A contract palletising company builds its own robot cells and runs them in customers' plants. It needs a pneumatic gripper that lets one palletising robot fetch an empty pallet and then stack filled bags on it. Today a person with a truck sets every pallet inside the fence, and the line waits.

The cells stand indoors in cement, feed and flour dust. The company's own fitters service them, so wearing parts must be standard. This is a middle-priced product: cost matters, but a dropped load or a stopped line matters more. The company hangs its own hold-down unit (two rows of three M8, pitch 40 mm, rows 340 mm apart) on all its grippers.

The maker is a general machine builder with milling, turning, sheet metal, welding and assembly. Its suppliers offer castings, forgings, mouldings, extrusions, gears, heat treatment and coatings.

| Need | Target or limit |
|---|---|
| Bag | 25 kg; 600 mm long, 170 to 430 wide, 75 to 150 high |
| Pallet | 35 kg; 1,219 mm square, 127 high; 19 mm deck; three 38 mm stringers, open between them at two ends |
| Pallet's place | within 10 mm of the middle, towards the open ends |
| Rate | 20 bags a minute |
| Air fails | neither load drops |
| Width across the open ends | 1,450 mm with a pallet; 2,100 mm while taking or releasing it |
| Own mass | 80 kg at most |
| Robot adapter | eight M12 on Ø140 mm, two Ø8 pins, Ø16 spigot; up to Ø200 across |
| Supply | 6 bar air by 8 mm hose; 24 V DC |
| Enclosed drive | IP54 |
| Volume | 60 a year |

The designer's answer:

**Two loads, one tool**

A bag is soft and must be carried from below. A pallet is stiff, but nearly three times as wide as the widest bag. A tool changer with two grippers would serve both, but it puts a coupling and a docking stand into every cell. I build one tool: two jaws with tines for the bag, and hooks outside them for the pallet. The hooks must be out of the way whenever the jaws work.

X is the direction in which the jaws open. Depths are counted from the robot face.

**Holding a pallet without trusting the air**

Side clamps would need 343 N / (2 × 0.3) = 570 N a side at a friction of 0.3, and would drop the pallet when the air fails. I put four toes under the deck instead, between the stringers. Sliding legs would still hang beside the stack while bags are placed, so the legs swing up.

Each pair of arms sits on one shaft, 340 mm from the middle and 50 mm above the robot face. The toes carry the deck about 255 mm further out. Half the pallet, 172 N, therefore turns the hooks inward with 172 × 0.255 = 44 N·m. The crank's lever is 53 mm in this position, so the weight presses the retracted piston onto its end cap with about 820 N. Losing air doesn't open the hooks.

A 40 mm bore cylinder with 125 mm stroke turns each shaft through 88°. It gives 33 N·m at its weakest. Two arms of about 1.2 kg, with their centres of mass within 0.3 m of the shaft, ask 7 N·m.

**Getting the toes out again**

The toes rise as they swing outward. The robot must first set the pallet down and sink further. With the pallet centred, a toe rises about 15 mm before it clears the edge; with the pallet 10 mm aside, about 21 mm. The tines hang 27 mm above the deck while the pallet is carried. I set the sink at 25 mm, which leaves 2 mm under the tines. The toe's tip is bevelled so that both its corners swing on nearly the same radius, 544 mm.

The legs stand 1,224 mm apart, 5 mm more than the pallet. With the pallet 10 mm aside, the near hook stops 7.5 mm short of home. Its reed switch reports "down" within about 14 mm of home, so it accepts this.

**Jaws that stay in step**

Each jaw has six Ø12 stainless tines at a pitch of 100 mm. With the load at the tips, one tine carries 25 × 9.81 / 12 = 20 N at 226 mm, which makes 4.6 N·m and 27 N/mm² in the plain rod. The Ø4 pin hole raises that to 63 at most across the section, and to about twice as much at the hole's edge; 304 yields at about 205.

The jaw shafts lie 334 mm apart, 158 mm down. Two gear sectors would be the simplest coupling, but they would mesh in the middle at 158 mm, and the floor arches up to 155 there to make room for the bag. A train of two 33-tooth pinions and four 40-tooth idlers, module 2, runs above the arch. Its five meshes turn the jaws in opposite senses.

A 50 mm bore, 80 mm stroke cylinder drives each jaw through 60°. Closed, it pushes 1,178 N on an 87 mm lever: 103 N·m. A bag at the tine tips asks 245 × 0.152 = 37 N·m of both jaws together, and they have 206. Moving is harder: I estimate up to 59 N·m with a bag, still to be tested. One cylinder's weakest pull is 46 N·m, so one alone isn't enough; the geared pair gives 92.

**Packing the drive under a 420 × 382 mm deck**

The two jaw cylinders lie side by side, head to tail. Their rear pivots stand 262 mm from the middle, outside the housing, so a sheet-metal hood covers each. Two 26 mm bearing walls carry the shafts in 6005 bearings, with a lip seal outside each. A 15 mm top plate ties the walls to the robot adapter and takes the lifter's brackets, cylinder mounts and air inlets. Sheet covers, sealant and foam tape close the box.

**Bags from 170 to 430 mm wide**

A side plate on each jaw slides along the tines on two Ø18 rods. A third rod has eight holes for a spring plunger, so the plates stand from 440 down to 160 mm apart in steps of 40. Motors would do this from outside the fence, but add mass and wiring for a change made once per product. The price is short guides: 33 mm of bush at a friction of 0.1 wedges if pushed more than 33 / (2 × 0.1) = 165 mm off centre, and the rods stand at 190. The plunger therefore stays lifted, and both hands slide the plate.

**Materials and processes for 60 a year**

Nothing here repays a mould or casting pattern. The deck, walls and brackets are milled from 6061 plate. The jaw levers and hook cranks are milled from 7075; the hook arms are laser cut from it and bored. Covers and hoods are laser-cut 5052, folded where needed. The tines and side plates are stainless 304. Gears are hobbed and case hardened. Jaw shafts are C45 with keys; hook shafts are 42CrMo4 tube.

The levers, hook arms and hook cranks sit on bought clamping sleeves, not keys. They can be set at any angle, so all four toes can be brought level.

**Air, signals and what wears**

Four flow controls on the deck take the 8 mm hoses. Two double check valves below it trap the air in jaws and hooks, and their bleed buttons come up outside the adapter. Seven sensors plug into one distributor, which leaves by one socket. The presence sensor is ultrasonic: a bag lies 65 to 140 mm from it and a pallet 254. Cylinders, bushes, bearings, seals and sensors are all bought parts. So are the pivot pins, their spacers and the ground guide rods, which are ordered by length from a catalogue; made to drawing, they would leave the fitters waiting for a special part.

**Building and servicing it**

Idlers go on the front wall first, then the shafts with the jaws in time, the second wall and the finished deck. Each jaw cylinder is pinned between its cheeks on the bench and slid in at the open end. Covers, hoods, levers and crossbars follow, then the lifter. The arms are clamped last, with the pistons home and the toes on a level bar. Windows in the walls, behind the face covers, give access to the hoses, but a face cover comes right off only after the levers on its side.

**Check against the brief**

- Bag: met in size. Settings from 200 to 440 mm take widths of 170 to 430, and a 150 mm bag clears the housing by about 20 mm. Moving 25 kg is to be tested: 59 N·m by estimate, against 92.
- Pallet, 35 kg: met at 10 mm aside, if the robot sinks between 21 and 27 mm. Half of it on one arm makes at most 44 N·m, or 14 N/mm² where that is 35 mm wide; 7075 yields at about 500.
- Rate: to be tested. Two jaw swings of 0.6 s would leave 1.8 s of each 3 s cycle.
- Air failure: met for a pallet at rest; missed for a bag, which rests on trapped air. Leakage is to be tested, but that air only delays a fall, so the geared jaws need a spring-closed latch too, for 37 N·m plus what an emergency stop adds, which has to be worked out.
- Width: met; 1,296 mm with a pallet, or 1,304 with one 10 mm aside, of 1,450; 1,844 of 2,100 at the widest point of the swing.
- Mass: about 63 kg by estimate; to be weighed.
- Adapter: holes as asked; Ø200 met up to about 90 mm tall. Above that the tails of the hook cylinders reach in to about 93 mm from the axis, so a robot wrist there must stay within Ø180; whether it does is still to be asked.
- Hold-down unit: met for its holes, three M8 at 40 mm in rows 340 mm apart; the company must still give its outline.
- Supply: met at the 8 mm ports and the 24 V socket. Pointed straight at the adapter, the inner pair of air inlets would have about 13 mm of room at Ø200, and an 8 mm hose can't turn in that. All four are therefore swivelled 35° outward: the inner hoses pass the adapter with 7 mm to spare, and the outer ones run parallel to them, 27 mm further out. On the signal socket's side, though, the outer hose would meet a hook cylinder's hoses where they rise from the deck, so it must be bent round them. That bend and the run beyond it, beside the hook cylinders' own hoses, are to be tested.
- IP54: to be tested.
- Dust outside the drive: wear of the unsealed hook and guide bushes is to be tested. The company must say whether feed or flour makes an explosion zone; the sensors aren't specified for one.
- Standard wearing parts: met for cylinders, bearings, bushes, seals, pivot pins and spacers, and guide rods; missed for those made to drawing, such as the gears and their pins. Catalogue gears and pins must replace these; the gears' strength, the room for their width, the keyways that time the jaws and the length of the pins have to be worked out.
- Volume: met; no piece needs a mould or pattern.
- Cost: not costed; it has to be before release.

The main weak spot is a sideways stop. There is no latch. Air and weight hold one pair of hooks shut with 33 + 44 = 77 N·m, or about 160 N at the deck. With 35 kg that is a little under 0.5 g along X, so I limit the robot to 0.4 g there with a pallet, controlled emergency stops included. A harder stop, such as one on the brakes alone, can drop the pallet. A latch would cure this, at the cost of another actuator and signal on each shaft. Each must have one, able to hold a hook 7.5 mm short of home and as strong as the robot's hardest stop asks, which has to be worked out. At right angles to X only friction holds the pallet, at 0.3 up to 0.3 g. Past that it can slide about 215 mm before a stringer meets a toe, so the hooks need stops there too. The model below has neither the latches, on hooks and jaws, nor the hooks' stops, nor the catalogue gears and their pins yet, and it can't be released without them.

The second is the narrow sink window, which asks the robot to know the pallet's height to about 2 mm. If the company's pallets vary more, the legs must be longer. The third is that only shared air lines keep the two hook shafts in step, so the robot must wait for both shafts' switches before it rises. The moving parts have no guards and rely on the cell's fence. The plates are set by hand inside it, so the gripper's manual must lay down that its gate stops the robot and cuts the air, and opens only with the hooks down and the jaws closed on their latch, and that trapped air is bled before work on a cylinder.

design.py (build123d, millimetres) builds the pieces and their assembly, and ends with product, the parts list, where each made piece names the folder of its shop programs. Its other words: bodies: what moves as one, the first standing still; joins: how the copies of a body hold; joints: a tree, each at 0 in the pose drawn; stops: copies that meet at the end of a range; loops: pins that close a linkage; couples: gears, screws, belts and cables; cables: drawn only; order: each copy with the way it comes from, and how far; show: about six seconds of the product at work; stands: false if it is held, hung or bolted down; mounted: what a wall, door or bench holds; part_of: the larger machine; carries: the load of its use; yearly: how many are made in a year; spec: the ratings, loads, sizes and flows of such a product; drives: what moves each axis; tools: tool points with their payload. Part 1 of 3:

FILE: design.py
"""Pneumatic pallet handling gripper: four swinging hooks on a sack gripper, for a palletising robot."""

import math
from functools import cache
from typing import NamedTuple

from build123d import *


TOP = 546  # the robot face; heights on the housing are counted from it
UP, DOWN, RIGHT, LEFT, BACK, FRONT = (0, 0, 1), (0, 0, -1), (1, 0, 0), (-1, 0, 0), (0, 1, 0), (0, -1, 0)
BOTH = (1, -1)
LEAD_IN = 0.5
OVERSIZE, DOWEL_GRIP = 0.05, 0.02  # press fits: a bush in its H7 bore, a ground m6 pin in its P7 hole
POINT = 0.3  # a drill's cone, in diameters
PITCH = {4: 0.7, 5: 0.8, 6: 1, 8: 1.25, 12: 1.75}
CLEARANCE = {4: 4.5, 5: 5.5, 6: 6.6, 8: 9}
COUNTERBORE = {6: (11, 6.5), 8: (14, 8.5)}
G_QUARTER = (13.16, 1.337)  # ISO 228 G1/4

# Housing
HALF_X, HALF_Y, HEIGHT, CORNER_R = 210, 191, 207, 20
PLATE_T, COVER_T, SHEET_T, BEND_R, SEAM = 15, 5, 2, 2, 0.3
EAR_X, EAR_Y = HALF_X - CORNER_R, HALF_Y - CORNER_R
CORE_X, CORE_Y = HALF_X - COVER_T, HALF_Y - COVER_T
EAR_RELIEF_D, EAR_RELIEF_OUT = 5, 1.2  # lets the covers' square edges into the corners
ARCH_Z, ARCH_TOP_X, ARCH_FOOT_X = -155, 45, 142
FLOOR_Z = SHEET_T - HEIGHT
WALL_T, WALL_ARCH_R, WALL_WEB = 26, 9, 3
TAPE_T, TAPE_GAP, ARCH_TAPE_W, HOOD_TAPE_W = 3, 2, 12, 6  # foam tape, squeezed by a third
HOOD_TAPE_TIP = 3.5  # each slanted end fills the hollow behind the bend of a hood's flange
WALL_Y = CORE_Y - WALL_T
WALL_WINDOWS = [(0, -53, 84, 58), (92, -53, 88, 58)]  # under the face covers, to lay and change the hoses
WALL_POCKETS, WALL_POCKET_R = [(165, -82, 46, 80), (0, -114, 44, 52), (80, -122, 44, 68)], 10
PIN_ACCESS_D = 23  # in line with the crank's eye, for the clevis pin
WALL_SCREW_X, WALL_DOWEL_X, WALL_SCREW_Y, WALL_DOWEL_D = (148, 186), 167, 174, 6
DOWEL_SLOT = (8, WALL_DOWEL_D + 0.02)  # takes each wall's second dowel
BAR, BAR_HALF, BAR_SCREW_Y = 15, WALL_Y - 0.5, 100
RIM_Z = -PLATE_T / 2
FACE_RIM_X, END_SCREW_Y, END_SCREW_Z = (-136, 0, 136), 165, (-35, -101, -171, -199)
FACE_SCREWS = [(s * x, z) for s in BOTH for x, z in ((184, -35), (184, -130), (146, -198), (32, -146))]
FLOOR_SCREWS = [(s * x, t * (WALL_Y + WALL_T / 2), -HEIGHT) for s in BOTH for t in BOTH for x in (157, 187)]
COVER_THREAD = 8.2
SHAFT_HOLE_D = 38

# Hoods
HOOD_Y, HOOD_W, HOOD_FLANGE, HOOD_SCREW_OUT, HOOD_SCREW_Z = 93, 106, 15, 9, (-28, -98, -168)
HOOD_LINE = [(HALF_X + TAPE_GAP, -1), (326, -1), (326, -61), (283, -77), (283, -179), (HALF_X + TAPE_GAP + SEAM, -205)]  # middle of the sheet
HOOD_WINDOW_W, HOOD_WINDOW_Z = 98, (-14, -165)
HOOD_GROMMET, HOOD_GROMMET_D = (245, -150), 14

# Faces on the top plate
ROBOT_PCD, ROBOT_SCREW, ROBOT_ANGLES, ROBOT_DOWEL_D = 140, 12, (15, 45), 8
PILOT_D, PILOT_DEPTH = 16, 8  # H7, centres the adapter
LIFTER_X, LIFTER_Y, LIFTER_GRID, LIFTER_DOWEL_D = 107.5, 168.5, 20, 8
DIAMOND_SHANK, DIAMOND_HEAD_L = (6, 12), 14.5  # each bracket's second pin, shut in between its shoulder and the wall
HOLD_DOWN_X, HOLD_DOWN_Y = (-40, 0, 40), 170
VALVE_FACE_X, VALVE_FACE_Y = (-112, -195), 53
PAD_X, PAD_HALF = (150, 186), 20
SPARE_HOLES = [(-60, 90), (-75, 90), (-60, 160), (-75, 160), (-150, 95), (-186, 95), (-135, 80), (-108, 80), (-27, 80), (0, 80), (-27, 55), (0, 55), (-135, 55), (-123, -90)]
ODD_SPARE_HOLE = (108, -55)
INLETS = [(x, s * 32) for x in (148, 195) for s in BOTH]
INLET_TURNS = (-35, 35, -35, 35)  # swivelled, so that the hoses pass the adapter side by side
SOCKET_AT, SOCKET_THREAD = (0, 128), (16, 1.5)  # beside the adapter, where a hand reaches the plug
GROMMET_AT, GROMMET_D, GROMMET_WEB, GROMMET_RELIEF_D = (70, 115), 20, 4, 26
HOSE_D, LEAD_D = 6, 2.5
GROMMET_HOSES, GROMMET_LEADS, HOOD_LEADS = ((4.2, 2.5), (-4.2, 2.5)), ((2.5, -4.5), (-2.5, -4.5)), ((0, -2.5), (0, 2.5))
BLOCK_X, BLOCK_SIZE, BLOCK_SCREW_Y = 95, (36, 60, 24), 24
BLEED_X, BLEED_D, BLEED_PROUD = 107, 5, 3  # the bleed buttons stand outside the adapter
BOX_X, BOX_SIZE, BOX_SCREW_X = -160, (76, 40, 20), 33

# Jaw shafts
JAW_X, JAW_Z, JAW_HALF, SHAFT_D = 167, -158, 290, 25

# Jaw drive
SHAFT_MID_D = 30
BEARING_D, BEARING_W, BEARING_RACE_D, BEARING_FLOAT = 47, 12, 32, 0.2  # 6005
BEARING_SEAT = BEARING_D + 0.01  # the middle of H7: the outer ring slides in, and floats
JOURNAL_D, JOURNAL_L, SHAFT_END_D = SHAFT_D + 0.01, BEARING_W + 1, SHAFT_D - 0.02  # k5 under the bearing, which slides over the end
SEAL_D, SEAL_W = 37, 7
KEY_W, KEY_H, KEY_L, KEY_DEPTH, KEYWAY_TO = 8, 7, 40, 4, 18.3  # DIN 6885 A; 72 N/mm2 on its flank when a cylinder stalls
HUB_BORE = SHAFT_MID_D + 0.02
MODULE, PINION_TEETH, IDLER_TEETH, GEAR_W, BACKLASH, PRESSURE_ANGLE = 2, 33, 40, 16, 0.08, 20
PINION_HUB_D, PINION_L, GEAR_GAP = 48, KEY_L + 2, 2
IDLER_R = MODULE * IDLER_TEETH / 2
IDLER_X = [k * IDLER_R for k in (3, 1, -1, -3)]
IDLER_Z = JAW_Z + math.sqrt((MODULE * PINION_TEETH / 2 + IDLER_R) ** 2 - (JAW_X - IDLER_X[0]) ** 2)
IDLER_BORE, IDLER_PIN_D, IDLER_SPIGOT, IDLER_HEAD = 24, 20, 14, (28, 3)
IDLER_HOLE_D, IDLER_HOLE_R, IDLER_HOLE_COUNT = 14, 25, 6
IDLER_PIN_L = IDLER_SPIGOT + GEAR_GAP + GEAR_W + 0.3
PINION_KEY_Y = WALL_Y - GEAR_GAP - PINION_L / 2
CRANK_R, CRANK_ANGLE, CRANK_HUB_R, CRANK_HUB_W, CRANK_TIP_R, CRANK_T, CRANK_PIN_D = 88, 85, 26, KEY_L + 2, 16, 15, 16
# The stroke ends the opening at 60 degrees. With 2 of overstroke, guide rods and tie bars still pass the raised lifter at every width.
JAW_PIVOT, JAW_BORE, JAW_STROKE, JAW_ROD_D = (-262, -90), 50, 80, 20
JAW_BODY, JAW_BODY_X, JAW_CAP_L, JAW_NOSE, JAW_EYE_W, JAW_PISTON_L = 64, (27, 133 + JAW_STROKE), 30, (40, 28), 32, 46  # ISO 15552
JAW_PORT_X = (JAW_BODY_X[0] + JAW_CAP_L / 2, JAW_BODY_X[1] - JAW_CAP_L / 2)
CHEEK_T, CHEEK_Y, CHEEK_TOP, CHEEK_EYE_R, CHEEK_KNEE = 10, 39, (-200, -138), 15, 25
PIVOT_D, PIVOT_HEAD, PIVOT_GROOVE = 12, (17, 3), (9, 1.15)
PIVOT_GRIP = 2 * CHEEK_Y + CHEEK_T + 0.4
SPACER_D, SPACER_L = 18, CHEEK_Y - CHEEK_T / 2 - JAW_EYE_W / 2 - 0.3
PRESSURE, BAG_KG, PALLET_KG = 0.6, 25, 35  # N/mm2 of air, and the rated loads

# Jaws; counted from the shaft's axis
LOCK_D, LOCK_L, LOCK_FLANGE_D, LOCK_FLANGE_W, LOCK_SCREW_PCD = 34, 25, 56, 20, 43
LEVER_T, LEVER_HUB_R, LEVER_OUTER, LEVER_INNER = 25, 28, ((-30, -130), 161), ((-10, -128), 101)
LEVER_FOOT_Z, LEVER_HEEL_R, LEVER_LIP = -170, 30, 9
LEVER_RELIEF_D, LEVER_RELIEF_OUT = 8, 2  # lets the crossbar's edge into its seat
LEVER_RIM, LEVER_RIB, LEVER_RIB_ANGLE, LEVER_WINDOW_R, LEVER_WINDOW_FROM = 11, 13, 35, 4.5, 35
CAP_T, CAP_SCREW_X = 3, 22
CROSSBAR, CROSSBAR_X, CROSSBAR_Z, CROSSBAR_SCREW_Z = 34, 74, -145, 8
SLIP_SHEET_X, SLIP_SHEET_Y = (-2, 11), (211, 229)
TINE_D, TINE_PITCH, TINE_COUNT, TINE_Z, TINE_GAP, TINE_BEND_R, TINE_TIP = 12, 100, 6, -228, 30, 20, (7, 15)
TINE_GROOVE_W, TINE_GROOVE_DEPTH = 20, 4  # across the crossbar, under each tine's screw
TINE_SOCKET, TINE_PIN_D, TINE_PIN_DOWN = 25, 4, 14
TINE_Y = [TINE_PITCH * (k - (TINE_COUNT - 1) / 2) for k in range(TINE_COUNT)]
TINE_DROP = CROSSBAR_Z - CROSSBAR / 2 + TINE_SOCKET - TINE_Z
TINE_REACH = JAW_X + CROSSBAR_X - TINE_GAP / 2

# Width adjustment; counted from the rods' axes
ROD_D, ROD_L, ROD_Y, ROD_BUSH_D, ROD_BUSH_L, ROD_THREAD = 18, 188, 190, 20, 15, 14
INDEX_FLAT, INDEX_FIRST, INDEX_PITCH, INDEX_COUNT, INDEX_D = 6.7, 22, 20, 8, 6.1
WIDTH_TRAVEL = ROD_L - CROSSBAR
PLUNGER_THREAD, PLUNGER_LIFT = (10, 1), 6
SIDE_T, TIE_T, TIE_W = 4, 5, 20
SIDE_EDGE = [(27, 33), (42, 20), (147, 20), (156, 33), (213, 33), (256, 5), (294, -10), (294, -40), (277, -47), (263, -80)]
SIDE_TOOTH_W, SIDE_SCALLOP_Z, SIDE_NOTCH_R, SIDE_WINDOW = 26, -44, 7.5, (256, -23, 24, 28, 9)

# Jaw sensors; counted from the shaft's axis
FLAG_Y, FLAG_T, FLAG_ANGLE, FLAG_R, FLAG_SPREAD = -225, 10, -17, 80, 7
FLAG_HALF, FLAG_H, FLAG_GAP, FLAG_SCREW_X = 23, 18, 1, 18
SENSOR_R, SENSOR_THREAD, SENSOR_L, SENSOR_GAP = 66, (8, 1), 40, 1
BRACKET_T, BRACKET_OFF, BRACKET_SCREWS = 4, 10, [(-7, -32), (13, -32)]
BRACKET_EDGE = [(-17, -43), (76, -43), (76, 65), (36, 65), (36, -21), (-17, -21)]
PRESENCE_THREAD, PRESENCE_L, PRESENCE_OUT = (18, 1), 60, 10

# Pallet lifter
HOOK_X, HOOK_Z, HOOK_SHAFT_L, HOOK_SHIFT, HOOK_SHAFT_BORE = 340, 50, 690, -11, 17.4
BEAM_W, BEAM_R, BEAM_SLOT = 36, 10, (175, 64, 10)
BEAM_EDGE = [(77, 0), (369, 0), (369, 78), (310, 78), (207, 29), (77, 29)]
HOOK_BUSH_D, HOOK_BUSH_L, HOOK_BUSH_FLANGE = 28, 20, (35, 1.5)
HOOK_SHAFT_D = SHAFT_D - 0.03  # once phosphated it runs in ISO 3547 bushes, and is h8 for the locking assemblies
COLLAR_D, COLLAR_W, COLLAR_PLAY = 39, 9, 0.2
ARM_T, ARM_HEAD, ARM_HEAD_R, ARM_NECK, ARM_W, ARM_ANGLE, ARM_KNEE_R = 15, 80, 15, 87, 35, -45, 75
ARM_SPACER_BORE, ARM_SPACER_L = LOCK_D + 0.4, LOCK_L - ARM_T
LEG_X, LEG_W, TOE_Z, TOE_T, HEEL_R = 272, 36, -488, 14, 18
TOE_L, TOE_TIP, TOE_ROOT_R = 53, (22, 10), 1.5  # they take a pallet that lies up to 15 aside
HOOK_CRANK_R, HOOK_CRANK_ANGLE, HOOK_CRANK_T, HOOK_CRANK_HUB_R, HOOK_CRANK_TIP_R, HOOK_PIN_D = 90, 195, 20, 29, 12, 12
HOOK_TONGUE_T, HOOK_TONGUE_L = 11.6, 32
HOOK_NOTCH = (65, -19.5, 11)  # clears a standard clevis when the hooks are up
HOOK_CYL_Y, TRUNNION, HOOK_BORE, HOOK_STROKE, HOOK_ROD_D = 115, (188, 52), 40, 125, 16
HOOK_BARREL = [(0, -228), (15, -228), (18, -225), (18, -204), (16, -204), (16, -200), (22, -200), (22, -173), (20.8, -173), (20.8, -36), (22, -36), (22, -10), (0, -10)]
HOOK_RING, HOOK_CHAMBER_X, HOOK_PISTON_L, HOOK_PORT_X, HOOK_PORT_TURN = (20, 50, 46), -177, 20, (-188, -24), 40
# A reed switch makes while the magnet is within reach of its contact, which lies near its tip. Each contact stands beyond
# its end of the stroke, and makes only in the last 1.5: "down" means that the toes are 36 or more under the deck
SWITCH_L, SWITCH_CONTACT, SWITCH_REACH, SWITCH_LAST = 14, 4, 3, 1.5
HOOK_MAGNET_X = [HOOK_CHAMBER_X + HOOK_PISTON_L / 2 + out for out in (0, HOOK_STROKE)]
HOOK_SWITCH_X = [x + s * (SWITCH_LAST - SWITCH_REACH - SWITCH_CONTACT + SWITCH_L / 2) for x, s in zip(HOOK_MAGNET_X, BOTH)]
HOOK_SWITCH_TURN, HOOK_ELBOW_TURN = -55, (-20, 205)
YOKE_X, YOKE_BASE, YOKE_T, YOKE_GAP, YOKE_EYE_R, TRUNNION_D = (142, 204), 8, 8, 52, 13, 10

# The load: a notched stringer pallet, 48 inches square
PALLET, PALLET_H, DECK_T, STRINGER_W, NOTCH_H, NOTCH_R = 1219, 127, 19, 38, 54, 20
TOP_BOARDS = [(0, 116), (153, 259), (284, 388), (415, 519), (556, 661), (686, 791), (815, 920), (946, 1051), (1100, 1219)]
BOTTOM_BOARDS = [(0, 118), (442, 520), (571, 649), (700, 778), (1101, 1219)]
PALLET_Z = TOP + HOOK_Z + TOE_Z + DECK_T - PALLET_H
SET_DOWN, LIFT_AWAY = 25, 60  # the robot sinks over the standing pallet to free the toes, and rises to work the jaws


def polar(r, angle, centre=(0, 0)):
    return centre[0] + r * math.cos(math.radians(angle)), centre[1] + r * math.sin(math.radians(angle))


def bearing_of(a, b):
    return math.degrees(math.atan2(b[1] - a[1], b[0] - a[0]))


def swing(pivot, shaft, crank, short, long):
    """The angle that a crank turns while its cylinder grows from short to long."""
    base = math.dist(pivot, shaft)
    corner = [math.degrees(math.acos((base**2 + crank**2 - side**2) / (2 * base * crank))) for side in (short, long)]
    return round(corner[1] - corner[0] - 0.05, 1)


JAW_EYE = polar(CRANK_R, CRANK_ANGLE, (JAW_X, JAW_Z))
JAW_REACH = math.dist(JAW_PIVOT, JAW_EYE)
JAW_SWING = swing(JAW_PIVOT, (JAW_X, JAW_Z), CRANK_R, JAW_REACH - JAW_STROKE, JAW_REACH)
HOOK_EYE = polar(HOOK_CRANK_R, HOOK_CRANK_ANGLE, (HOOK_X, HOOK_Z))
HOOK_REACH = math.dist(TRUNNION, HOOK_EYE)
HOOK_SWING = swing(TRUNNION, (HOOK_X, HOOK_Z), HOOK_CRANK_R, HOOK_REACH, HOOK_REACH + HOOK_STROKE)
SENSORS = [polar(SENSOR_R, FLAG_ANGLE + turn) for turn in (0, JAW_SWING)]


# Holes


class Bore(NamedTuple):
    """A hole: "drill", "flat" (flat-bottomed), "ream" or "tap"; seat is its counterbore (diameter, depth)."""

    kind: str
    d: float
    at: tuple
    way: tuple
    depth: float
    through: bool = False
    pitch: float = 0
    seat: tuple = ()

    @property
    def pilot(self):
        return {"tap": round((self.d - self.pitch) * 10 + 0.01) / 10, "ream": round(self.d - 0.2, 1)}.get(self.kind, self.d)

    @property
    def pilot_depth(self):
        return self.depth + (0 if self.through else {"tap": round(1.6 * self.pitch + 0.05, 1), "ream": 1}.get(self.kind, 0))


def tapped(d, at, way, depth, through=False, pitch=0):
    return Bore("tap", d, at, way, depth, through, pitch or PITCH[d])


def reamed(d, at, way, depth, through=True):
    return Bore("ream", d, at, way, depth, through)


def passage(screw, at, way, depth, sunk=False):
    return Bore("drill", CLEARANCE[screw], at, way, depth, True, seat=COUNTERBORE[screw] if sunk else ())


def turned(profile, plane=Plane.XY):
    """The solid of a (radius, height) outline about the plane's normal."""
    outline = Wire.make_polygon([(r, 0, z) for r, z in profile])
    return plane.location * Solid.revolve(Face(outline), 360, Axis.Z)


def cut_holes(holes):
    tools = []
    for h in holes:
        r = h.d / 2
        rim = [(h.seat[0] / 2, 0), (h.seat[0] / 2, h.seat[1]), (r, h.seat[1])] if h.seat else [(r + LEAD_IN, 0), (r, LEAD_IN)] if h.kind == "ream" else [(r, 0)]
        end = [(r, h.depth)]
        if h.through or h.kind == "flat":
            end.append((0, h.depth))
        else:
            end += [(h.pilot / 2, h.depth), (h.pilot / 2, h.pilot_depth)] if h.pilot < h.d else []
            end.append((0, h.pilot_depth + POINT * h.pilot))
        tools.append(turned([(0, 0), *rim, *end], Plane(h.at, z_dir=h.way)))
    add(tools, mode=Mode.SUBTRACT)


def corners_at(sketch, points):
    return [min(sketch.vertices(), key=lambda v: math.dist((v.X, v.Y), p)) for p in points]


def ring(outer, inner, z0, z1):
    return [(inner / 2, z0), (outer / 2, z0), (outer / 2, z1), (inner / 2, z1)]


def spun(profile, holes=()):
    """A turned piece from its (radius, height) outline."""
    with BuildPart() as part:
        with BuildSketch(Plane.XZ):
            Polygon(*profile, align=None)
        revolve(axis=Axis.Z)
        if holes:
            cut_holes(holes)
    return part.part


def blank(outline, thickness, holes=()):
    """A flat piece from its outline."""
    with BuildPart() as part:
        extrude(outline, thickness, dir=UP)
        if holes:
            cut_holes(holes)
    return part.part


def folded(line):
    """The section of bent sheet about its middle line."""
    with BuildSketch() as section:
        with BuildLine():
            FilletPolyline(*line, radius=BEND_R + SHEET_T / 2)
        trace(line_width=SHEET_T)
    return section.sketch


def tapered_link(hub_r, tip_r, length):
    lean = math.degrees(math.acos((hub_r - tip_r) / length))
    with BuildSketch() as link:
        Circle(hub_r)
        with Locations((length, 0)):
            Circle(tip_r)
        Polygon(polar(hub_r, -lean), polar(tip_r, -lean, (length, 0)), polar(tip_r, lean, (length, 0)), polar(hub_r, lean), align=None)
    return link.sketch


# Housing

QUARTERS = [(s, t) for s in BOTH for t in BOTH]
WALL_SCREWS = [(s * x, t * WALL_SCREW_Y) for s, t in QUARTERS for x in WALL_SCREW_X]
WALL_DOWELS = [(s * WALL_DOWEL_X, s * WALL_SCREW_Y) for s in BOTH]
CHEEK_SCREWS = [(-s * x, s * (HOOD_Y + t * CHEEK_Y)) for s, t in QUARTERS for x in PAD_X]
YOKE_SCREWS = [(s * x, s * (HOOK_CYL_Y + t * PAD_HALF)) for s, t in QUARTERS for x in PAD_X]
LIFTER_GRID_POINTS = [(s * (LIFTER_X + i * LIFTER_GRID), t * (LIFTER_Y + j * LIFTER_GRID / 2)) for s, t in QUARTERS for i in BOTH for j in BOTH]
LIFTER_M6 = [(s * (LIFTER_X + LIFTER_GRID), s * (LIFTER_Y - LIFTER_GRID / 2)) for s in BOTH]
LIFTER_M8 = [p for p in LIFTER_GRID_POINTS if p not in LIFTER_M6]
LIFTER_DOWELS = [(s * LIFTER_X, t * (LIFTER_Y + j * LIFTER_GRID / 2)) for s, t in QUARTERS for j in BOTH]
BLOCK_SCREWS = [(s * BLOCK_X, t * BLOCK_SCREW_Y) for s, t in QUARTERS]
BOX_SCREWS = [(BOX_X + s * BOX_SCREW_X, 0) for s in BOTH]
EAR_RELIEFS = [(s * x, t * y) for s, t in QUARTERS for x, y in ((EAR_X - EAR_RELIEF_OUT, CORE_Y + EAR_RELIEF_OUT), (CORE_X + EAR_RELIEF_OUT, EAR_Y - EAR_RELIEF_OUT))]


def through_plate(d, points, pitch=0):
    return [tapped(d, (*p, 0), DOWN, PLATE_T, True, pitch) for p in points]


TOP_HOLES = [
    *through_plate(ROBOT_SCREW, [polar(ROBOT_PCD / 2, half + s * a) for half in (0, 180) for s in BOTH for a in ROBOT_ANGLES]),
    *[reamed(ROBOT_DOWEL_D, (s * ROBOT_PCD / 2, 0, 0), DOWN, PLATE_T) for s in BOTH],
    *through_plate(8, LIFTER_M8 + [(x, t * HOLD_DOWN_Y) for t in BOTH for x in HOLD_DOWN_X]),
    *through_plate(6, LIFTER_M6 + YOKE_SCREWS),
    *[tapped(5, (s * x, s * y, 0), DOWN, 10) for s in BOTH for x, y in SPARE_HOLES],
    tapped(5, (*ODD_SPARE_HOLE, 0), DOWN, 10),
    *[tapped(4, (x, t * VALVE_FACE_Y, 0), DOWN, 9) for x in VALVE_FACE_X for t in BOTH],
    *through_plate(G_QUARTER[0], INLETS, G_QUARTER[1]),
    *through_plate(SOCKET_THREAD[0], [SOCKET_AT], SOCKET_THREAD[1]),
    *[reamed(LIFTER_DOWEL_D, (*p, 0), DOWN, PLATE_T) for p in LIFTER_DOWELS],
    *[reamed(WALL_DOWEL_D, (*p, 0), DOWN, PLATE_T) for p in WALL_DOWELS],
    *[passage(6, (*p, 0), DOWN, PLATE_T, sunk=True) for p in WALL_SCREWS + CHEEK_SCREWS],
    *[Bore("drill", GROMMET_D, (s * GROMMET_AT[0], s * GROMMET_AT[1], 0), DOWN, PLATE_T, True) for s in BOTH],
    *[Bore("flat", GROMMET_RELIEF_D, (s * GROMMET_AT[0], s * GROMMET_AT[1], -PLATE_T), UP, PLATE_T - GROMMET_WEB) for s in BOTH],
    *[Bore("drill", BLEED_D + 1, (s * BLEED_X, 0, 0), DOWN, PLATE_T, True) for s in BOTH],
    *[Bore("drill", EAR_RELIEF_D, (*p, 0), DOWN, PLATE_T, True) for p in EAR_RELIEFS],
    *[tapped(4, (*p, -PLATE_T), UP, 9) for p in BLOCK_SCREWS + BOX_SCREWS],
    *[tapped(4, (x, t * CORE_Y, RIM_Z), (0, -t, 0), COVER_THREAD) for t in BOTH for x in FACE_RIM_X],
    *[tapped(4, (s * CORE_X, y, RIM_Z), (-s, 0, 0), COVER_THREAD) for s in BOTH for y in (-END_SCREW_Y, 0, END_SCREW_Y)],
]
PILOT = reamed(PILOT_D, (0, 0, 0), DOWN, PILOT_DEPTH)
DOWEL_MOUTHS = [reamed(WALL_DOWEL_D, (*p, -PLATE_T), UP, PLATE_T / 2) for p in WALL_DOWELS]


def top_outline():
    with BuildSketch() as outline:
        RectangleRounded(2 * HALF_X, 2 * HALF_Y, CORNER_R)
        with Locations((0, HALF_Y), (0, -HALF_Y)):
            Rectangle(2 * EAR_X, 2 * COVER_T, mode=Mode.SUBTRACT)
        with Locations((HALF_X, 0), (-HALF_X, 0)):
            Rectangle(2 * COVER_T, 2 * EAR_Y, mode=Mode.SUBTRACT)
    return outline.sketch


def dowel_slots():
    with BuildSketch() as slots:
        with Locations(*[(-x, y) for x, y in WALL_DOWELS]):
            SlotOverall(*DOWEL_SLOT)
    return slots.sketch


@cache
def make_top_plate():
    with BuildPart() as plate:
        extrude(top_outline(), PLATE_T, dir=DOWN)
        extrude(dowel_slots(), PLATE_T, dir=DOWN, mode=Mode.SUBTRACT)
        chamfer([edge for slot in plate.faces().sort_by(Axis.Z)[0].inner_wires() for edge in slot.edges()], LEAD_IN)
        cut_holes([*TOP_HOLES, PILOT])
        cut_holes(DOWEL_MOUTHS)
    return plate.part


def arch_over(gap):
    """The line that far over the arched floor, from foot to foot."""
    slope = math.atan2(HEIGHT + ARCH_Z, ARCH_FOOT_X - ARCH_TOP_X)
    top = (ARCH_TOP_X + (SHEET_T / 2 + gap) * math.tan(slope / 2), ARCH_Z + SHEET_T + gap)
    foot = (top[0] + (top[1] - FLOOR_Z) / math.tan(slope), FLOOR_Z)
    return [(-foot[0], foot[1]), (-top[0], top[1]), top, foot]


def wall_outline(half=HALF_X):
    arch = arch_over(TAPE_GAP)
    with BuildSketch() as outline:
        Polygon(*arch, (half, FLOOR_Z), (half, -PLATE_T), (-half, -PLATE_T), (-half, FLOOR_Z), align=None)
        fillet(corners_at(outline, arch[1:3]), WALL_ARCH_R)
    return outline.sketch


def wall_pockets(sizes):
    with BuildSketch() as pockets:
        for x, z, w, h in sizes:
            with Locations((x, z), (-x, z)):
                RectangleRounded(w, h, WALL_POCKET_R)
    return pockets.sketch


WALL_FITS = [
    *[reamed(BEARING_SEAT, (s * JAW_X, JAW_Z, 0), UP, BEARING_W + BEARING_FLOAT) for s in BOTH],
    *[reamed(SEAL_D, (s * JAW_X, JAW_Z, WALL_T), DOWN, WALL_T) for s in BOTH],
    *[reamed(IDLER_PIN_D, (x, IDLER_Z, 0), UP, IDLER_SPIGOT) for x in IDLER_X],
]
WALL_HOLES = [
    *[tapped(8, (x, IDLER_Z, 0), UP, WALL_T, True) for x in IDLER_X],
    *[tapped(4, (x, z, WALL_T), DOWN, COVER_THREAD) for x, z in FACE_SCREWS],
    *[tapped(5, (JAW_X + x, JAW_Z + z, WALL_T), DOWN, 12.5) for x, z in BRACKET_SCREWS],
    *[tapped(6, (s * x, -PLATE_T, WALL_SCREW_Y - WALL_Y), FRONT, 13) for s in BOTH for x in WALL_SCREW_X],
    *[reamed(WALL_DOWEL_D - DOWEL_GRIP, (s * WALL_DOWEL_X, -PLATE_T, WALL_SCREW_Y - WALL_Y), FRONT, 12, False) for s in BOTH],
    *[tapped(4, (s * CORE_X, z, END_SCREW_Y - WALL_Y), (-s, 0, 0), COVER_THREAD) for s in BOTH for z in END_SCREW_Z],
    *[tapped(4, (x, z + SHEET_T, WALL_T / 2), BACK, COVER_THREAD) for x, y, z in FLOOR_SCREWS if y > 0],
]
PIN_ACCESS = Bore("flat", PIN_ACCESS_D, (-JAW_EYE[0], JAW_EYE[1], WALL_T - WALL_WEB), UP, WALL_WEB)


@cache
def make_bearing_wall():
    """Lies on its inner face; its ends are the housing's round corners."""
    with BuildPart() as wall:
        extrude(wall_outline(), WALL_T + COVER_T, dir=UP)
        with BuildSketch(Plane.XZ):
            with Locations((0, -WALL_Y)):
                add(top_outline())
        extrude(amount=HEIGHT, mode=Mode.INTERSECT)
        extrude(wall_pockets(WALL_POCKETS), WALL_T - WALL_WEB, dir=UP, mode=Mode.SUBTRACT)
        extrude(wall_pockets(WALL_WINDOWS), WALL_T, dir=UP, mode=Mode.SUBTRACT)
        cut_holes(WALL_FITS)
        cut_holes([*WALL_HOLES, PIN_ACCESS])
    return wall.part


FACE_COVER_SCREWS = FACE_SCREWS + [(x, RIM_Z) for x in FACE_RIM_X]


def face_cover_outline(sensor_holes):
    edge = [(ARCH_TOP_X, ARCH_Z), (ARCH_FOOT_X, -HEIGHT), (EAR_X - SEAM, -HEIGHT), (EAR_X - SEAM, 0)]
    with BuildSketch() as outline:
        Polygon(*edge, *[(-x, z) for x, z in reversed(edge)], align=None)
        with Locations(*FACE_COVER_SCREWS):
            Circle(CLEARANCE[4] / 2, mode=Mode.SUBTRACT)
        with Locations((JAW_X, JAW_Z), (-JAW_X, JAW_Z)):
            Circle(SHAFT_HOLE_D / 2, mode=Mode.SUBTRACT)
        if sensor_holes:
            with Locations((JAW_X, JAW_Z)), Locations(*BRACKET_SCREWS):
                Circle(CLEARANCE[5] / 2, mode=Mode.SUBTRACT)
    return outline.sketch


@cache
def make_front_cover():
    return blank(face_cover_outline(True), COVER_T)


@cache
def make_rear_cover():
    return blank(face_cover_outline(False), COVER_T)


END_COVER_SCREWS = [(s * END_SCREW_Y, z) for s in BOTH for z in (RIM_Z, *END_SCREW_Z)] + [(0, RIM_Z), (0, FLOOR_Z + BAR / 2)]
HOOD_SCREWS = [(s * (HOOD_W / 2 + HOOD_SCREW_OUT) - HOOD_Y, z) for s in BOTH for z in HOOD_SCREW_Z]
END_COVER_HOLES = [tapped(4, (*p, COVER_T), DOWN, COVER_T, True) for p in HOOD_SCREWS]


def end_cover_outline():
    with BuildSketch() as outline:
        Rectangle(2 * (EAR_Y - SEAM), HEIGHT, align=(Align.CENTER, Align.MAX))
        with Locations((-HOOD_Y, sum(HOOD_WINDOW_Z) / 2)):
            RectangleRounded(HOOD_WINDOW_W, HOOD_WINDOW_Z[0] - HOOD_WINDOW_Z[1], 3, mode=Mode.SUBTRACT)
        with Locations(*END_COVER_SCREWS):
            Circle(CLEARANCE[4] / 2, mode=Mode.SUBTRACT)
    return outline.sketch


@cache
def make_end_cover():
    return blank(end_cover_outline(), COVER_T, END_COVER_HOLES)


FLOOR_HALF_LINE = [(ARCH_TOP_X, ARCH_Z + SHEET_T / 2), (ARCH_FOOT_X, SHEET_T / 2 - HEIGHT), (CORE_X - SEAM, SHEET_T / 2 - HEIGHT)]
FLOOR_LINE = [(-x, z) for x, z in reversed(FLOOR_HALF_LINE)] + FLOOR_HALF_LINE
FLOOR_W, FLOOR_CORNER_R = 2 * (CORE_Y - SEAM), CORNER_R - COVER_T
BOTTOM_COVER_SCREWS = FLOOR_SCREWS + [(s * (CORE_X - BAR / 2), t * BAR_SCREW_Y, -HEIGHT) for s, t in QUARTERS]
FLOOR_HOLES = [*[passage(4, p, UP, SHEET_T) for p in BOTTOM_COVER_SCREWS], Bore("drill", PRESENCE_THREAD[0] + 0.5, (0, 0, ARCH_Z), UP, SHEET_T, True)]


@cache
def make_bottom_cover():
    with BuildPart() as cover:
        extrude(Plane.XZ * folded(FLOOR_LINE), FLOOR_W / 2, both=True)
        with BuildSketch():
            RectangleRounded(2 * FLOOR_LINE[-1][0], FLOOR_W, FLOOR_CORNER_R)
        extrude(amount=-HEIGHT - 1, mode=Mode.INTERSECT)
        cut_holes(FLOOR_HOLES)
    return cover.part


BAR_HOLES = [tapped(4, (BAR / 2, 0, 0), LEFT, COVER_THREAD), *[tapped(4, (0, t * BAR_SCREW_Y, -BAR / 2), UP, COVER_THREAD) for t in BOTH]]


@cache
def make_corner_bar():
    with BuildPart() as bar:
        Box(BAR, 2 * BAR_HALF, BAR)
        cut_holes(BAR_HOLES)
    return bar.part


@cache
def make_hood_wrap():
    return blank(folded(HOOD_LINE), HOOD_W - 2 * SHEET_T)


HOOD_FOLD_X = HALF_X + SHEET_T + BEND_R
HOOD_FLANGE_H = -HOOD_LINE[-1][1] - SHEET_T / 2


def hood_side_outline(grommet):
    """The flat of a hood's side, up to where its flange starts to bend."""
    with BuildSketch() as outline:
        Polygon(*reversed(HOOD_LINE), align=None)
        fillet(corners_at(outline, HOOD_LINE[1:-1]), BEND_R + SHEET_T / 2)
        offset(amount=SHEET_T / 2)
        with Locations((HOOD_FOLD_X, 0)):
            Rectangle(HALF_X, HOOD_FLANGE_H, align=(Align.MIN, Align.MAX), mode=Mode.INTERSECT)
        if grommet:
            with Locations(HOOD_GROMMET):
                Circle(HOOD_GROMMET_D / 2, mode=Mode.SUBTRACT)
    return outline.sketch


def hood_side(way, grommet):
    """The plate lies on z = 0, and the flange stands out on the side that way points to."""
    with BuildPart() as side:
        extrude(hood_side_outline(grommet), SHEET_T, dir=(0, 0, way))
        heel = HALF_X + SHEET_T / 2
        extrude(Plane.XZ * folded([(HOOD_FOLD_X + 1, way * SHEET_T / 2), (heel, way * SHEET_T / 2), (heel, way * (SHEET_T + HOOD_FLANGE))]), HOOD_FLANGE_H, dir=FRONT)
        cut_holes([passage(4, (HALF_X, z, way * (SHEET_T + HOOD_SCREW_OUT)), RIGHT, SHEET_T) for z in HOOD_SCREW_Z])
    return side.part


@cache
def make_hood_outer_side():
    return hood_side(1, True)


@cache
def make_hood_inner_side():
    return hood_side(-1, False)


# Jaw drive

CHEEK_HOLES = [
    reamed(PIVOT_D, (*JAW_PIVOT, CHEEK_T), DOWN, CHEEK_T),
    reamed(PIVOT_D, (*JAW_PIVOT, 0), UP, CHEEK_T / 2),
    *[tapped(6, (-x, -PLATE_T, CHEEK_T / 2), FRONT, 13) for x in PAD_X],
]


def cheek_outline():
    shoulder, knee = (CHEEK_TOP[0], -PLATE_T), (CHEEK_TOP[1], -PLATE_T - CHEEK_KNEE)
    touch = [polar(CHEEK_EYE_R, bearing_of(JAW_PIVOT, p) + s * math.degrees(math.acos(CHEEK_EYE_R / math.dist(JAW_PIVOT, p))), JAW_PIVOT) for p, s in ((shoulder, 1), (knee, -1))]
    with BuildSketch() as outline:
        Polygon(touch[1], knee, (CHEEK_TOP[1], -PLATE_T), shoulder, touch[0], align=None)
        with Locations(JAW_PIVOT):
            Circle(CHEEK_EYE_R)
    return outline.sketch


@cache
def make_cylinder_cheek():
    return blank(cheek_outline(), CHEEK_T, CHEEK_HOLES)


def pin_profile(d, grip, head, groove):
    """A headed pin with a clip groove; the head bears at z = 0."""
    r, end = d / 2, grip + groove[1] + 2.5
    return [(0, -head[1]), (head[0] / 2, -head[1]), (head[0] / 2, 0), (r, 0), (r, grip), (groove[0] / 2, grip), (groove[0] / 2, grip + groove[1]), (r, grip + groove[1]), (r, end - LEAD_IN), (r - LEAD_IN, end), (0, end)]


PIVOT_PIN_PROFILE = pin_profile(PIVOT_D - 0.05, PIVOT_GRIP, PIVOT_HEAD, PIVOT_GROOVE)


@cache
def make_pivot_pin():
    return spun(PIVOT_PIN_PROFILE)


def sleeve_profile(outer, inner, length):
    """A ring with a lead-in at both mouths."""
    r = inner / 2
    return [(r + LEAD_IN, 0), (outer / 2, 0), (outer / 2, length), (r + LEAD_IN, length), (r, length - LEAD_IN), (r, LEAD_IN)]


SPACER_BORE = PIVOT_D + 0.2


@cache
def make_pivot_spacer():
    return spun(sleeve_profile(SPACER_D, SPACER_BORE, SPACER_L))


SHAFT_KEYS = (-PINION_KEY_Y, HOOD_Y, PINION_KEY_Y)
SHAFT_STEPS = [(JOURNAL_D / 2, WALL_Y), (JOURNAL_D / 2, WALL_Y + JOURNAL_L), (SHAFT_END_D / 2, WALL_Y + JOURNAL_L + 1)]
SHAFT_HALF_PROFILE = [(SHAFT_MID_D / 2, WALL_Y - LEAD_IN), (SHAFT_MID_D / 2 - LEAD_IN, WALL_Y), *SHAFT_STEPS, (SHAFT_END_D / 2, JAW_HALF - 1), (SHAFT_END_D / 2 - 1, JAW_HALF), (0, JAW_HALF)]


@cache
def make_jaw_shaft():
    """Along z, with its keyways toward +x; a pinion fits at either end."""
    with BuildPart() as shaft:
        with BuildSketch(Plane.XZ):
            Polygon(*[(r, -z) for r, z in reversed(SHAFT_HALF_PROFILE)], *SHAFT_HALF_PROFILE, align=None)
        revolve(axis=Axis.Z)
        with BuildSketch(Plane.YZ.offset(SHAFT_MID_D / 2 - KEY_DEPTH)):
            with Locations(*[(0, z) for z in SHAFT_KEYS]):
                SlotOverall(KEY_L, KEY_W, rotation=90)
        extrude(amount=KEY_H, mode=Mode.SUBTRACT)
    return shaft.part


def cut_keyway(length, angle=0):
    with BuildSketch() as keyway:
        Rectangle(KEYWAY_TO, KEY_W, rotation=angle, align=(Align.MIN, Align.CENTER))
    extrude(keyway.sketch, amount=length, both=True, mode=Mode.SUBTRACT)


CRANK_HOLES = [
    reamed(HUB_BORE, (0, 0, CRANK_HUB_W / 2), DOWN, CRANK_HUB_W),
    reamed(CRANK_PIN_D + 2, (CRANK_R, 0, CRANK_T / 2), DOWN, CRANK_T),
    tapped(6, (-CRANK_HUB_R, 0, 0), RIGHT, CRANK_HUB_R - HUB_BORE / 2 + 1, True),
]


def crank_outline():
    return tapered_link(CRANK_HUB_R, CRANK_TIP_R, CRANK_R)


@cache
def make_jaw_crank():
    with BuildPart() as crank:
        extrude(crank_outline(), CRANK_T / 2, both=True)
        Cylinder(CRANK_HUB_R, CRANK_HUB_W)
        cut_holes(CRANK_HOLES)
        cut_keyway(CRANK_HUB_W)
    return crank.part


def gear_outline(teeth):
    """Involute teeth, with one on +x."""
    pitch_r, angle = MODULE * teeth / 2, math.radians(PRESSURE_ANGLE)
    base, root, tip = pitch_r * math.cos(angle), pitch_r - 1.25 * MODULE, pitch_r + MODULE
    involute = lambda a: math.tan(a) - a
    half = lambda r: math.degrees((math.pi * MODULE / 2 - BACKLASH) / (2 * pitch_r) + involute(angle) - involute(math.acos(min(base / r, 1))))
    radii = [base + (tip - base) * k**2 / 25 for k in range(6)]
    with BuildSketch() as outline:
        with BuildLine():
            for k in range(teeth):
                at, then = 360 * k / teeth, 360 * (k + 1) / teeth
                for s in BOTH:
                    Line(polar(root, at + s * half(base)), polar(base, at + s * half(base)))
                    Spline(*[polar(r, at + s * half(r)) for r in radii])
                ThreePointArc(polar(tip, at - half(tip)), polar(tip, at), polar(tip, at + half(tip)))
                ThreePointArc(polar(root, at + half(base)), polar(root, (at + then) / 2), polar(root, then - half(base)))
        make_face()
    return outline.sketch


PINION_HOLES = [tapped(6, (0, -PINION_HUB_D / 2, (GEAR_W + PINION_L) / 2), BACK, (PINION_HUB_D - HUB_BORE) / 2 + 1, True)]


@cache
def make_pinion():
    """The keyway lies a quarter of a pitch off a tooth, so that one pinion times both jaws."""
    with BuildPart() as pinion:
        add(spun(sleeve_profile(PINION_HUB_D, HUB_BORE, PINION_L)))
        with BuildSketch():
            add(gear_outline(PINION_TEETH))
            Circle(PINION_HUB_D / 2 - 1, mode=Mode.SUBTRACT)
        extrude(amount=GEAR_W)
        cut_keyway(PINION_L, 90)
        cut_holes(PINION_HOLES)
    return pinion.part


IDLER_HOLES = [Bore("drill", IDLER_HOLE_D, (*polar(IDLER_HOLE_R, 360 * k / IDLER_HOLE_COUNT), GEAR_W), DOWN, GEAR_W, True) for k in range(IDLER_HOLE_COUNT)]


@cache
def make_idler():
    with BuildPart() as idler:
        extrude(gear_outline(IDLER_TEETH), GEAR_W, dir=UP)
        cut_holes([reamed(IDLER_BORE, (0, 0, 0), UP, GEAR_W), reamed(IDLER_BORE, (0, 0, GEAR_W), DOWN, GEAR_W / 2), *IDLER_HOLES])
    return idler.part


IDLER_JOURNAL_R = (IDLER_PIN_D - 0.02) / 2
IDLER_PIN_PROFILE = [(CLEARANCE[8] / 2, 0), (IDLER_JOURNAL_R - LEAD_IN, 0), (IDLER_JOURNAL_R, LEAD_IN), (IDLER_JOURNAL_R, IDLER_PIN_L), (IDLER_HEAD[0] / 2, IDLER_PIN_L), (IDLER_HEAD[0] / 2, IDLER_PIN_L + IDLER_HEAD[1]), (CLEARANCE[8] / 2, IDLER_PIN_L + IDLER_HEAD[1])]


@cache
def make_idler_pin():
    return spun(IDLER_PIN_PROFILE)


# Jaws

SEAT_X, SEAT_Z = CROSSBAR_X + CROSSBAR / 2, CROSSBAR_Z - CROSSBAR / 2
CAP_SCREWS = [(s * CAP_SCREW_X, 0) for s in BOTH]
LEVER_HOLES = [
    reamed(LOCK_D, (0, 0, LEVER_T), DOWN, LEVER_T),
    Bore("drill", LEVER_RELIEF_D, (SEAT_X - LEVER_RELIEF_OUT, SEAT_Z + LEVER_RELIEF_OUT, LEVER_T), DOWN, LEVER_T, True),
    *[tapped(4, (*p, z), way, 8.5) for p in CAP_SCREWS for z, way in ((0, UP), (LEVER_T, DOWN))],
    *[tapped(6, (SEAT_X, CROSSBAR_Z + s * CROSSBAR_SCREW_Z, LEVER_T / 2), RIGHT, 14) for s in BOTH],
]


def lever_outline():
    (outer, outer_r), (inner, inner_r) = LEVER_OUTER, LEVER_INNER
    heel = (outer[0] + math.sqrt(outer_r**2 - (LEVER_FOOT_Z - outer[1]) ** 2), LEVER_FOOT_Z)
    crown, throat = polar(outer_r, bearing_of(outer, (0, 0)), outer), polar(inner_r, bearing_of(inner, (0, 0)), inner)
    with BuildSketch() as outline:
        with BuildLine():
            Polyline((SEAT_X, inner[1]), (SEAT_X, SEAT_Z), (SEAT_X - LEVER_LIP, SEAT_Z), (SEAT_X - LEVER_LIP, LEVER_FOOT_Z), heel)
            RadiusArc(heel, crown, -outer_r)
            ThreePointArc(crown, (-LEVER_HUB_R, 0), throat)
            RadiusArc(throat, (SEAT_X, inner[1]), inner_r)
        make_face()
        fillet(corners_at(outline, [heel]), LEVER_HEEL_R)
    return outline.sketch


def lever_windows():
    (outer, outer_r), (inner, inner_r) = LEVER_OUTER, LEVER_INNER
    with BuildSketch() as windows:
        with Locations(outer):
            Circle(outer_r - LEVER_RIM)
        with Locations(inner):
            Circle(inner_r + LEVER_RIM, mode=Mode.SUBTRACT)
            Rectangle(2 * outer_r, LEVER_RIB, rotation=LEVER_RIB_ANGLE, align=(Align.MIN, Align.CENTER), mode=Mode.SUBTRACT)
        with Locations((0, inner[1])):
            Rectangle(outer_r, outer_r, align=Align.MIN, mode=Mode.INTERSECT)
        with Locations(Rot(0, 0, 180)):
            Circle(LEVER_WINDOW_FROM, mode=Mode.SUBTRACT)
        fillet(windows.vertices(), LEVER_WINDOW_R)
    return windows.sketch


@cache
def make_jaw_lever():
    with BuildPart() as lever:
        extrude(lever_outline(), LEVER_T, dir=UP)
        extrude(lever_windows(), LEVER_T, dir=UP, mode=Mode.SUBTRACT)
        cut_holes(LEVER_HOLES)
    return lever.part


def cap_outline():
    with BuildSketch() as outline:
        Circle(LEVER_HUB_R)
        with Locations(*CAP_SCREWS):
            Circle(CLEARANCE[4] / 2, mode=Mode.SUBTRACT)
    return outline.sketch


@cache
def make_lever_cap():
    return blank(cap_outline(), CAP_T)


LEVER_Y = JAW_HALF - LEVER_T / 2
PLUNGER_X = INDEX_FIRST - CROSSBAR / 2
TINE_PIN_Z = TINE_SOCKET - TINE_PIN_DOWN - CROSSBAR / 2
CROSSBAR_SCREWS = [(t * LEVER_Y, s * CROSSBAR_SCREW_Z) for t in BOTH for s in BOTH]
CROSSBAR_HOLES = [
    *[reamed(ROD_BUSH_D, (-CROSSBAR / 2, t * ROD_Y, 0), RIGHT, CROSSBAR) for t in BOTH],
    Bore("drill", ROD_D + 0.5, (-CROSSBAR / 2, 0, 0), RIGHT, CROSSBAR, True),
    *[passage(6, (-CROSSBAR / 2, y, z), RIGHT, CROSSBAR, sunk=True) for y, z in CROSSBAR_SCREWS],
    *[Bore("drill", TINE_PIN_D, (-CROSSBAR / 2, y, TINE_PIN_Z), RIGHT, CROSSBAR, True) for y in TINE_Y],
    *[Bore("drill", CLEARANCE[6], (0, y, -CROSSBAR / 2), UP, CROSSBAR, True, seat=(TINE_D + 0.1, TINE_SOCKET)) for y in TINE_Y],
    *[tapped(5, (x, t * y, CROSSBAR / 2), DOWN, 10) for t in BOTH for x in SLIP_SHEET_X for y in SLIP_SHEET_Y],
    tapped(PLUNGER_THREAD[0], (PLUNGER_X, 0, CROSSBAR / 2), DOWN, CROSSBAR / 2 - 6, True, PLUNGER_THREAD[1]),
]


@cache
def make_crossbar():
    with BuildPart() as bar:
        Box(CROSSBAR, 2 * JAW_HALF, CROSSBAR)
        with Locations(*[(0, y, CROSSBAR / 2) for y in TINE_Y]):
            Box(CROSSBAR, TINE_GROOVE_W, TINE_GROOVE_DEPTH, align=(Align.CENTER, Align.CENTER, Align.MAX), mode=Mode.SUBTRACT)
        cut_holes(CROSSBAR_HOLES)
    return bar.part


TINE_HOLES = [tapped(6, (0, 0, 0), DOWN, 8.5), Bore("drill", TINE_PIN_D, (TINE_D / 2, 0, -TINE_PIN_DOWN), LEFT, TINE_D, True)]


@cache
def make_tine():
    tip_d, tip_l = TINE_TIP
    with BuildPart() as tine:
        with BuildLine(Plane.XZ):
            FilletPolyline((0, 0), (0, -TINE_DROP), (tip_l - TINE_REACH, -TINE_DROP), radius=TINE_BEND_R)
        with BuildSketch():
            Circle(TINE_D / 2)
        sweep()
        with Locations(Plane((tip_l - TINE_REACH, 0, -TINE_DROP), z_dir=LEFT)):
            Cone(TINE_D / 2, tip_d / 2, tip_l, align=(Align.CENTER, Align.CENTER, Align.MIN))
        cut_holes(TINE_HOLES)
    return tine.part


ROD_PLACES = [(y, 0) for y in (-ROD_Y, 0, ROD_Y)]


def side_plate_outline():
    foot = SIDE_EDGE[-1][1]
    x, z, w, h, r = SIDE_WINDOW
    with BuildSketch() as outline:
        with BuildLine():
            Polyline((TINE_Y[0] + SIDE_TOOTH_W / 2, foot), *[(-y, z) for y, z in reversed(SIDE_EDGE)], *SIDE_EDGE, (TINE_Y[-1] - SIDE_TOOTH_W / 2, foot))
            for a, b in zip(TINE_Y, TINE_Y[1:]):
                ThreePointArc((a + SIDE_TOOTH_W / 2, foot), ((a + b) / 2, SIDE_SCALLOP_Z), (b - SIDE_TOOTH_W / 2, foot))
            for y in TINE_Y[1:-1]:
                Line((y - SIDE_TOOTH_W / 2, foot), (y + SIDE_TOOTH_W / 2, foot))
        make_face()
        fillet(corners_at(outline, [(s * y, z) for s in BOTH for y, z in SIDE_EDGE[:-1]]), 6)
        with Locations(*[(y, TINE_Z - CROSSBAR_Z) for y in TINE_Y]):
            Circle(SIDE_NOTCH_R, mode=Mode.SUBTRACT)
        with Locations((x, z), (-x, z)):
            RectangleRounded(w, h, r, mode=Mode.SUBTRACT)
        with Locations(*ROD_PLACES):
            Circle(CLEARANCE[8] / 2, mode=Mode.SUBTRACT)
    return outline.sketch


@cache
def make_side_plate():
    return blank(side_plate_outline(), SIDE_T)


def tie_bar_outline():
    with BuildSketch() as outline:
        SlotCenterToCenter(2 * ROD_Y, TIE_W)
        with Locations(*ROD_PLACES):
            Circle(CLEARANCE[8] / 2, mode=Mode.SUBTRACT)
    return outline.sketch


@cache
def make_tie_bar():
    return blank(tie_bar_outline(), TIE_T)


ROD_PROFILE = [(0, 0), (ROD_D / 2 - LEAD_IN, 0), (ROD_D / 2, LEAD_IN), (ROD_D / 2, ROD_L - LEAD_IN), (ROD_D / 2 - LEAD_IN, ROD_L), (0, ROD_L)]
ROD_HOLES = [tapped(8, (0, 0, 0), UP, ROD_THREAD), tapped(8, (0, 0, ROD_L), DOWN, ROD_THREAD)]
INDEX_HOLES = [Bore("drill", INDEX_D, (0, INDEX_FLAT, INDEX_FIRST + k * INDEX_PITCH), FRONT, INDEX_FLAT + ROD_D / 2, True) for k in range(INDEX_COUNT)]


@cache
def make_guide_rod():
    return spun(ROD_PROFILE, ROD_HOLES)


@cache
def make_index_rod():
    with BuildPart() as rod:
        add(make_guide_rod())
        with Locations((0, INDEX_FLAT, 0)):
            Box(ROD_D, ROD_D, ROD_L, align=(Align.CENTER, Align.MIN, Align.MIN), mode=Mode.SUBTRACT)
        cut_holes(INDEX_HOLES)
    return rod.part


FLAG_HOLES = [tapped(4, (s * FLAG_SCREW_X, -FLAG_GAP / 2, FLAG_T / 2), FRONT, 9) for s in BOTH]
FLAG_CAP_HOLES = [passage(4, (s * FLAG_SCREW_X, FLAG_H, FLAG_T / 2), FRONT, FLAG_H - FLAG_GAP / 2) for s in BOTH]

def flag_outline():
    waist = (FLAG_SCREW_X, -FLAG_H)
    tip = [polar(FLAG_R, FLAG_ANGLE - s * FLAG_SPREAD) for s in BOTH]
    with BuildSketch() as outline:
        Polygon((-FLAG_HALF, -FLAG_GAP / 2), (-FLAG_HALF, -FLAG_H), waist, *tip, (FLAG_HALF, -FLAG_GAP / 2), align=None)
        fillet(corners_at(outline, [waist, *tip]), 7)
        Circle(SHAFT_D / 2, mode=Mode.SUBTRACT)
    return outline.sketch


@cache
def make_switch_flag():
    return blank(flag_outline(), FLAG_T, FLAG_HOLES)


def flag_cap_outline():
    with BuildSketch() as outline:
        with Locations((0, FLAG_H)):
            Rectangle(2 * FLAG_HALF, FLAG_H - FLAG_GAP / 2, align=(Align.CENTER, Align.MAX))
        Circle(SHAFT_D / 2, mode=Mode.SUBTRACT)
    return outline.sketch


@cache
def make_flag_cap():
    return blank(flag_cap_outline(), FLAG_T, FLAG_CAP_HOLES)


def sensor_bracket_outline():
    with BuildSketch() as outline:
        Polygon(*BRACKET_EDGE, align=None)
        fillet(outline.vertices(), 7)
        with Locations(*SENSORS):
            Circle(SENSOR_THREAD[0] / 2 + 0.25, mode=Mode.SUBTRACT)
        with Locations(*BRACKET_SCREWS):
            Circle(CLEARANCE[5] / 2, mode=Mode.SUBTRACT)
    return outline.sketch


@cache
def make_sensor_bracket():
    return blank(sensor_bracket_outline(), BRACKET_T)


# Pallet lifter

BEAM_FOOT = BEAM_EDGE[-1][1]
BEAM_HOLES = [
    reamed(HOOK_BUSH_D, (HOOK_X, HOOK_Z, BEAM_W), DOWN, BEAM_W),
    reamed(HOOK_BUSH_D, (HOOK_X, HOOK_Z, 0), UP, BEAM_W / 2),
    *[passage(8, (LIFTER_X + i * LIFTER_GRID, BEAM_FOOT, (BEAM_W + j * LIFTER_GRID) / 2), FRONT, BEAM_FOOT, sunk=True) for i in BOTH for j in BOTH],
    *[reamed(d - DOWEL_GRIP, (LIFTER_X, BEAM_FOOT, (BEAM_W + j * LIFTER_GRID) / 2), FRONT, BEAM_FOOT) for d, j in zip((LIFTER_DOWEL_D, DIAMOND_SHANK[0]), BOTH)],
]


def beam_outline():
    with BuildSketch() as outline:
        Polygon(*BEAM_EDGE, align=None)
        fillet(corners_at(outline, BEAM_EDGE[1:3]), BEAM_R)
        fillet(corners_at(outline, BEAM_EDGE[3:5]), 2 * BEAM_R)
    return outline.sketch


def beam_slot():
    x, length, width = BEAM_SLOT
    with BuildSketch(Plane.XZ) as slot:
        with Locations((x, BEAM_W / 2)):
            SlotOverall(length, width)
    return slot.sketch


@cache
def make_shaft_bracket():
    with BuildPart() as beam:
        extrude(beam_outline(), BEAM_W, dir=UP)
        extrude(beam_slot(), 2 * BEAM_FOOT, dir=BACK, mode=Mode.SUBTRACT)
        cut_holes(BEAM_HOLES)
    return beam.part


YOKE_HALF = YOKE_GAP / 2 + YOKE_T
YOKE_HOLES = [
    *[reamed(TRUNNION_D + 2, (*TRUNNION, s * YOKE_HALF), (0, 0, -s), YOKE_T) for s in BOTH],
    *[passage(6, (x, YOKE_BASE, s * PAD_HALF), FRONT, YOKE_BASE) for x in PAD_X for s in BOTH],
]


def yoke_outline():
    shoulders = [(x, YOKE_BASE) for x in YOKE_X]
    touch = [polar(YOKE_EYE_R, bearing_of(TRUNNION, p) + s * math.degrees(math.acos(YOKE_EYE_R / math.dist(TRUNNION, p))), TRUNNION) for p, s in zip(shoulders, (-1, 1))]
    with BuildSketch() as outline:
        Polygon((YOKE_X[0], 0), (YOKE_X[1], 0), shoulders[1], touch[1], touch[0], shoulders[0], align=None)
        with Locations(TRUNNION):
            Circle(YOKE_EYE_R)
    return outline.sketch


@cache
def make_trunnion_yoke():
    with BuildPart() as yoke:
        extrude(yoke_outline(), YOKE_HALF, both=True)
        with Locations((TRUNNION[0], YOKE_BASE, 0)):
            Box(2 * TRUNNION[1], 2 * TRUNNION[1], YOKE_GAP, align=(Align.CENTER, Align.MIN, Align.CENTER), mode=Mode.SUBTRACT)
        cut_holes(YOKE_HOLES)
    return yoke.part


HOOK_SHAFT_PROFILE = [(HOOK_SHAFT_BORE / 2, 0), (HOOK_SHAFT_D / 2 - LEAD_IN, 0), (HOOK_SHAFT_D / 2, LEAD_IN), (HOOK_SHAFT_D / 2, HOOK_SHAFT_L - LEAD_IN), (HOOK_SHAFT_D / 2 - LEAD_IN, HOOK_SHAFT_L), (HOOK_SHAFT_BORE / 2, HOOK_SHAFT_L)]


@cache
def make_hook_shaft():
    return spun(HOOK_SHAFT_PROFILE)


COLLAR_BORE = SHAFT_D + 0.05
COLLAR_HOLES = [tapped(5, (COLLAR_D / 2, 0, COLLAR_W / 2), LEFT, (COLLAR_D - COLLAR_BORE) / 2 + 1, True)]


@cache
def make_shaft_collar():
    return spun(sleeve_profile(COLLAR_D, COLLAR_BORE, COLLAR_W), COLLAR_HOLES)


HOOK_CRANK_HOLES = [reamed(LOCK_D, (0, 0, HOOK_CRANK_T / 2), DOWN, HOOK_CRANK_T), reamed(HOOK_PIN_D + 2, (HOOK_CRANK_R, 0, HOOK_TONGUE_T / 2), DOWN, HOOK_TONGUE_T)]
HOOK_TONGUE_X = HOOK_CRANK_R - HOOK_TONGUE_L


def hook_crank_outline():
    with BuildSketch() as outline:
        add(tapered_link(HOOK_CRANK_HUB_R, HOOK_CRANK_TIP_R, HOOK_CRANK_R))
        with Locations(HOOK_NOTCH[:2]):
            Circle(HOOK_NOTCH[2], mode=Mode.SUBTRACT)
    return outline.sketch
